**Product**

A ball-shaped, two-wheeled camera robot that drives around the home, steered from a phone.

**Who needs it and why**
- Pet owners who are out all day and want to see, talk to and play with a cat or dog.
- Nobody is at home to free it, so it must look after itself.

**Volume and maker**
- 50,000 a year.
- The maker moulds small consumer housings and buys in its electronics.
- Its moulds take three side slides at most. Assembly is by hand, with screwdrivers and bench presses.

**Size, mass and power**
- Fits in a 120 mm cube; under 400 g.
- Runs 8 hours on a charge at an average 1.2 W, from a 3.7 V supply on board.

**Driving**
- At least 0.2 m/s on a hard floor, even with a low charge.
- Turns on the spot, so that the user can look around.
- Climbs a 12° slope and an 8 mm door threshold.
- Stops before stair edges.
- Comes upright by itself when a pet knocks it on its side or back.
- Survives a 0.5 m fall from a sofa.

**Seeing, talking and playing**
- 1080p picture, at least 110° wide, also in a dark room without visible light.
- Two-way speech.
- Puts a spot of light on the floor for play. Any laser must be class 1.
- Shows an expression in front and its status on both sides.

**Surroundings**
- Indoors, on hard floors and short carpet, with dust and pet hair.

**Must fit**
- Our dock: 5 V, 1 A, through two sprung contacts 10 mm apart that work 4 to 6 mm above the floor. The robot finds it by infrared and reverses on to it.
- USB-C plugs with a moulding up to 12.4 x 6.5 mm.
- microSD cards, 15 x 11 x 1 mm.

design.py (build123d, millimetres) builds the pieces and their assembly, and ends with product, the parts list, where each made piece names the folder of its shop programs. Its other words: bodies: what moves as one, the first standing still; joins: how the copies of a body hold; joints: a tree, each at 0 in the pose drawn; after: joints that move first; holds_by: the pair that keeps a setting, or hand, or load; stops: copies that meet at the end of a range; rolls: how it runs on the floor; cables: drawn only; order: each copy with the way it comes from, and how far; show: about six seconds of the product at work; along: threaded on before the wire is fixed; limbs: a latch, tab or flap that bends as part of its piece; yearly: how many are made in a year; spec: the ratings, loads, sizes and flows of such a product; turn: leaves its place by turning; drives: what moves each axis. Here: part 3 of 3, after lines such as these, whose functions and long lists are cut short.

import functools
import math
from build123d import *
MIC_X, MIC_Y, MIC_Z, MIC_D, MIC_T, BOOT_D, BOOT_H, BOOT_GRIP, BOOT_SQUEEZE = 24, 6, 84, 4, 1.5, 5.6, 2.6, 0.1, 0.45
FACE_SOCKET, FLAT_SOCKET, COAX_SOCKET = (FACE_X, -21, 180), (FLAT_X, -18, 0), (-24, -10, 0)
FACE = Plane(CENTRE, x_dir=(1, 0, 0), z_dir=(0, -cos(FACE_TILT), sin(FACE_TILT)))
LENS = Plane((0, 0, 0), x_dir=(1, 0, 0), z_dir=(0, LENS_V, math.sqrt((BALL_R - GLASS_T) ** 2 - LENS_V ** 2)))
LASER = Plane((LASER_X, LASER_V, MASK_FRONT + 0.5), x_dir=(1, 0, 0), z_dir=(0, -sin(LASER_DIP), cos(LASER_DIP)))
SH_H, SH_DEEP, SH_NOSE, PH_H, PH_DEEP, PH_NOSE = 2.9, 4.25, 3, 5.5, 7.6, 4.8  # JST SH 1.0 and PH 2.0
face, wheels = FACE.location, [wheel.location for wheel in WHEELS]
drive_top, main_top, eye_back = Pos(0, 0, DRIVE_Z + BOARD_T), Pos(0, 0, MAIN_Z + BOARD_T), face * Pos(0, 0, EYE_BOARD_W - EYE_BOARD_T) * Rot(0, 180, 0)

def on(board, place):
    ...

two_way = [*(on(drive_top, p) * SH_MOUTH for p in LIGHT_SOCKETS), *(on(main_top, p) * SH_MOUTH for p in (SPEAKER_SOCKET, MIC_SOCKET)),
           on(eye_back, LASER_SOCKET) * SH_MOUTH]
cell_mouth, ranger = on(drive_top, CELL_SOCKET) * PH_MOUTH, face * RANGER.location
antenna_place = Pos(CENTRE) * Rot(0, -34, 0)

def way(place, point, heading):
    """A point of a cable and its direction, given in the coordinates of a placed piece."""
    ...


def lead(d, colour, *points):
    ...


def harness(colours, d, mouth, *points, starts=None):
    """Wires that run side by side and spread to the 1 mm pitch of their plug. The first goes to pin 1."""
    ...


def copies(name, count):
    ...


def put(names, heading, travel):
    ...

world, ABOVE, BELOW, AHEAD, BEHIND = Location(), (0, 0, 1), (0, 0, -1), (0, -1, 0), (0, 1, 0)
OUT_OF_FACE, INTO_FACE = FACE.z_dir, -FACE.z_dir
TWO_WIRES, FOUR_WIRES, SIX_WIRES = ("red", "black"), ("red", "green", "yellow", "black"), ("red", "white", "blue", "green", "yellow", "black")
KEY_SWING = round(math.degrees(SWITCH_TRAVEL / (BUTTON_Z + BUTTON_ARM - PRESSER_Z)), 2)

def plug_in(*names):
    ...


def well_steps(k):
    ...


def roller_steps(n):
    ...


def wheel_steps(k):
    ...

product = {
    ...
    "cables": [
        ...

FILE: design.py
        *harness(TWO_WIRES, 0.55, two_way[3], way(world, (MIC_X, MIC_Y, MIC_Z - BOOT_H + 0.1), BELOW), way(world, (29, -4, 75), (0.2, -1, -0.2)),
                 way(world, (31, -11, 70), BELOW), way(world, (29, 2, 67), BEHIND), way(world, (25, 8, 64.6), (-1, 0, -0.6))),
        lead(1.1, "grey", way(antenna_place, (0, -8, 48), (0, 0.17, -1)), way(world, (-24, 4, 76), BEHIND), way(world, (-27, 9, 71), (-0.5, 0, -1)),
             way(world, (-30, -6, 68), AHEAD), way(world, (-27, -19, 65), (1, 0, -0.7)), way(on(main_top, COAX_SOCKET), (0, -3, 1.5), BEHIND)),
    ],
    "order": [
        {"put": ["Lower shell-1"]},
        put(copies("Charging pad", 2), BELOW, 12),
        *roller_steps(1), *roller_steps(2),
        put(["Ballast-1"], ABOVE, 50),
        put(copies("Ballast screw", 2), ABOVE, 45),
        put(["Cell-1"], ABOVE, 40),
        {"group": "chassis", "steps": [{"put": ["Chassis-1"]}, put(["Cell pad-1"], BELOW, 12)]},
        put(["@chassis"], ABOVE, 30),
        put(copies("Chassis screw", 4), ABOVE, 50),
        *[put([f"Gearmotor-{n}", f"Gearmotor shaft-{n}"], ABOVE, 45) for n in (1, 2)],
        put(copies("Motor clamp", 2), ABOVE, 35),
        put(copies("Clamp screw", 4), ABOVE, 35),
        *well_steps(0), *well_steps(1),
        {"group": "drive board", "steps": [{"put": ["Drive board-1"]},
                                           put([*copies("Six-way socket", 2), *copies("Two-way socket", 2), "Pad socket-1", "Cell socket-1", "Stack socket-1", "USB socket-1"], ABOVE, 10)]},
        put(["@drive board"], ABOVE, 25),
        *plug_in(*copies("Six-way plug", 2), *copies("Two-way plug", 2), "Pad plug-1"),
        put(copies("Spacer", 4), ABOVE, 22),
        {"group": "main board", "steps": [
            {"put": ["Main board-1"]},
            put(["Video processor-1", "Six-way socket-3", "Two-way socket-3", "Two-way socket-4", "Flat cable socket-1", "Antenna socket-1"], ABOVE, 8),
            put(["Switch-1", "Switch plunger-1"], ABOVE, 8), put(["Stack header-1", "Card socket-1"], BELOW, 8), put(copies("Standoff", 2), ABOVE, 8),
            put(["Thermal pad-1"], ABOVE, 8), put(["Heat spreader-1"], ABOVE, 8), put(copies("Spreader screw", 2), ABOVE, 12)]},
        put(["@main board"], ABOVE, 18),
        put(copies("Board screw", 4), ABOVE, 26),

        {"group": "face", "steps": [
            {"put": ["Face carrier-1"]}, put(copies("Diffuser", 2), INTO_FACE, 12), put(["Laser-1"], (face * LASER.location).z_axis.direction, 14),
            {"group": "eye board", "steps": [{"put": ["Eye board-1"]}, put(["Eye socket-1", "Ranger socket-1", "Two-way socket-5"], INTO_FACE, 8)]},
            put(["@eye board"], INTO_FACE, 12), put(copies("Eye screw", 2), INTO_FACE, 12), put(["Camera-1"], INTO_FACE, 22),
            put(copies("Camera screw", 2), INTO_FACE, 12), put(["Lens boot-1"], OUT_OF_FACE, 6),
            {"group": "ranger", "steps": [{"put": ["Ranger board-1"]}, *(put([name], ranger.z_axis.direction, 5) for name in ("Range sensor-1", "Ranger boot-1"))]},
            put(["@ranger"], OUT_OF_FACE, 10), *plug_in("Two-way plug-5", "Six-way plug-4", "Ranger plug-1")]},
        put(["@face"], OUT_OF_FACE, 25),  # the flat cable is latched in its socket before this move
        put(copies("Face screw", 4), AHEAD, 20),
        {"put": ["Six-way plug-3"], "path": [[0, SH_NOSE + 0.3, 0], [0, 0, 14]]},
        {"group": "visor", "steps": [{"put": ["Visor-1"]}, put(["Eye window-1"], OUT_OF_FACE, 14),
                                     put(["Lens bezel-1"], (face * LENS.location).z_axis.direction, 5), put(["Lens glass-1"], (face * LENS.location).z_axis.direction, 5)]},
        put(["@visor"], OUT_OF_FACE, 20),
        # The cell is plugged in last. The crown is built first and is held aside, on its looped leads, for its plugs
        *plug_in("Two-way plug-3", "Two-way plug-4", "Cell plug-1"),
        {"group": "crown", "steps": [
            {"put": ["Upper shell-1"]}, put(["Speaker gasket-1"], BELOW, 45), put(["Speaker-1"], BELOW, 45), put(["Speaker strap-1"], BELOW, 40),
            put(copies("Speaker screw", 2), BELOW, 40),
            {"group": "microphone", "steps": [{"put": ["Microphone boot-1"]}, put(["Microphone-1"], BELOW, 5)]}, put(["@microphone"], BELOW, 45),
            put(["Antenna-1"], BELOW, 48),
            {"put": [*copies("Dock window", 2), "Power key-1"], "path": [[0, -7, 0], [0, 0, -35]]}, put(["Port cover-1"], BEHIND, 16)]},
        put(["@crown"], FACE.y_dir, 50),  # along the visor's rim, so the robot opens by four screws with face and wheels in place
        put(copies("Shell screw", 4), BELOW, 75),
        *wheel_steps(0), *wheel_steps(1),
    ],
    "show": [{"move": {"key": KEY_SWING}, "seconds": 0.2}, {"move": {"key": 0}, "seconds": 0.2}, {"light": True, "seconds": 0.5},
             {"move": {"roll": 260}, "seconds": 2.2}, {"move": {"roll": 120}, "seconds": 1.4}, {"move": {"roll": 300}, "seconds": 1.5}],
    "spec": {"size": [110, 100, 95], "grams": 330, "volts": 3.7, "watts": 1.2, "run_hours": 8},
}
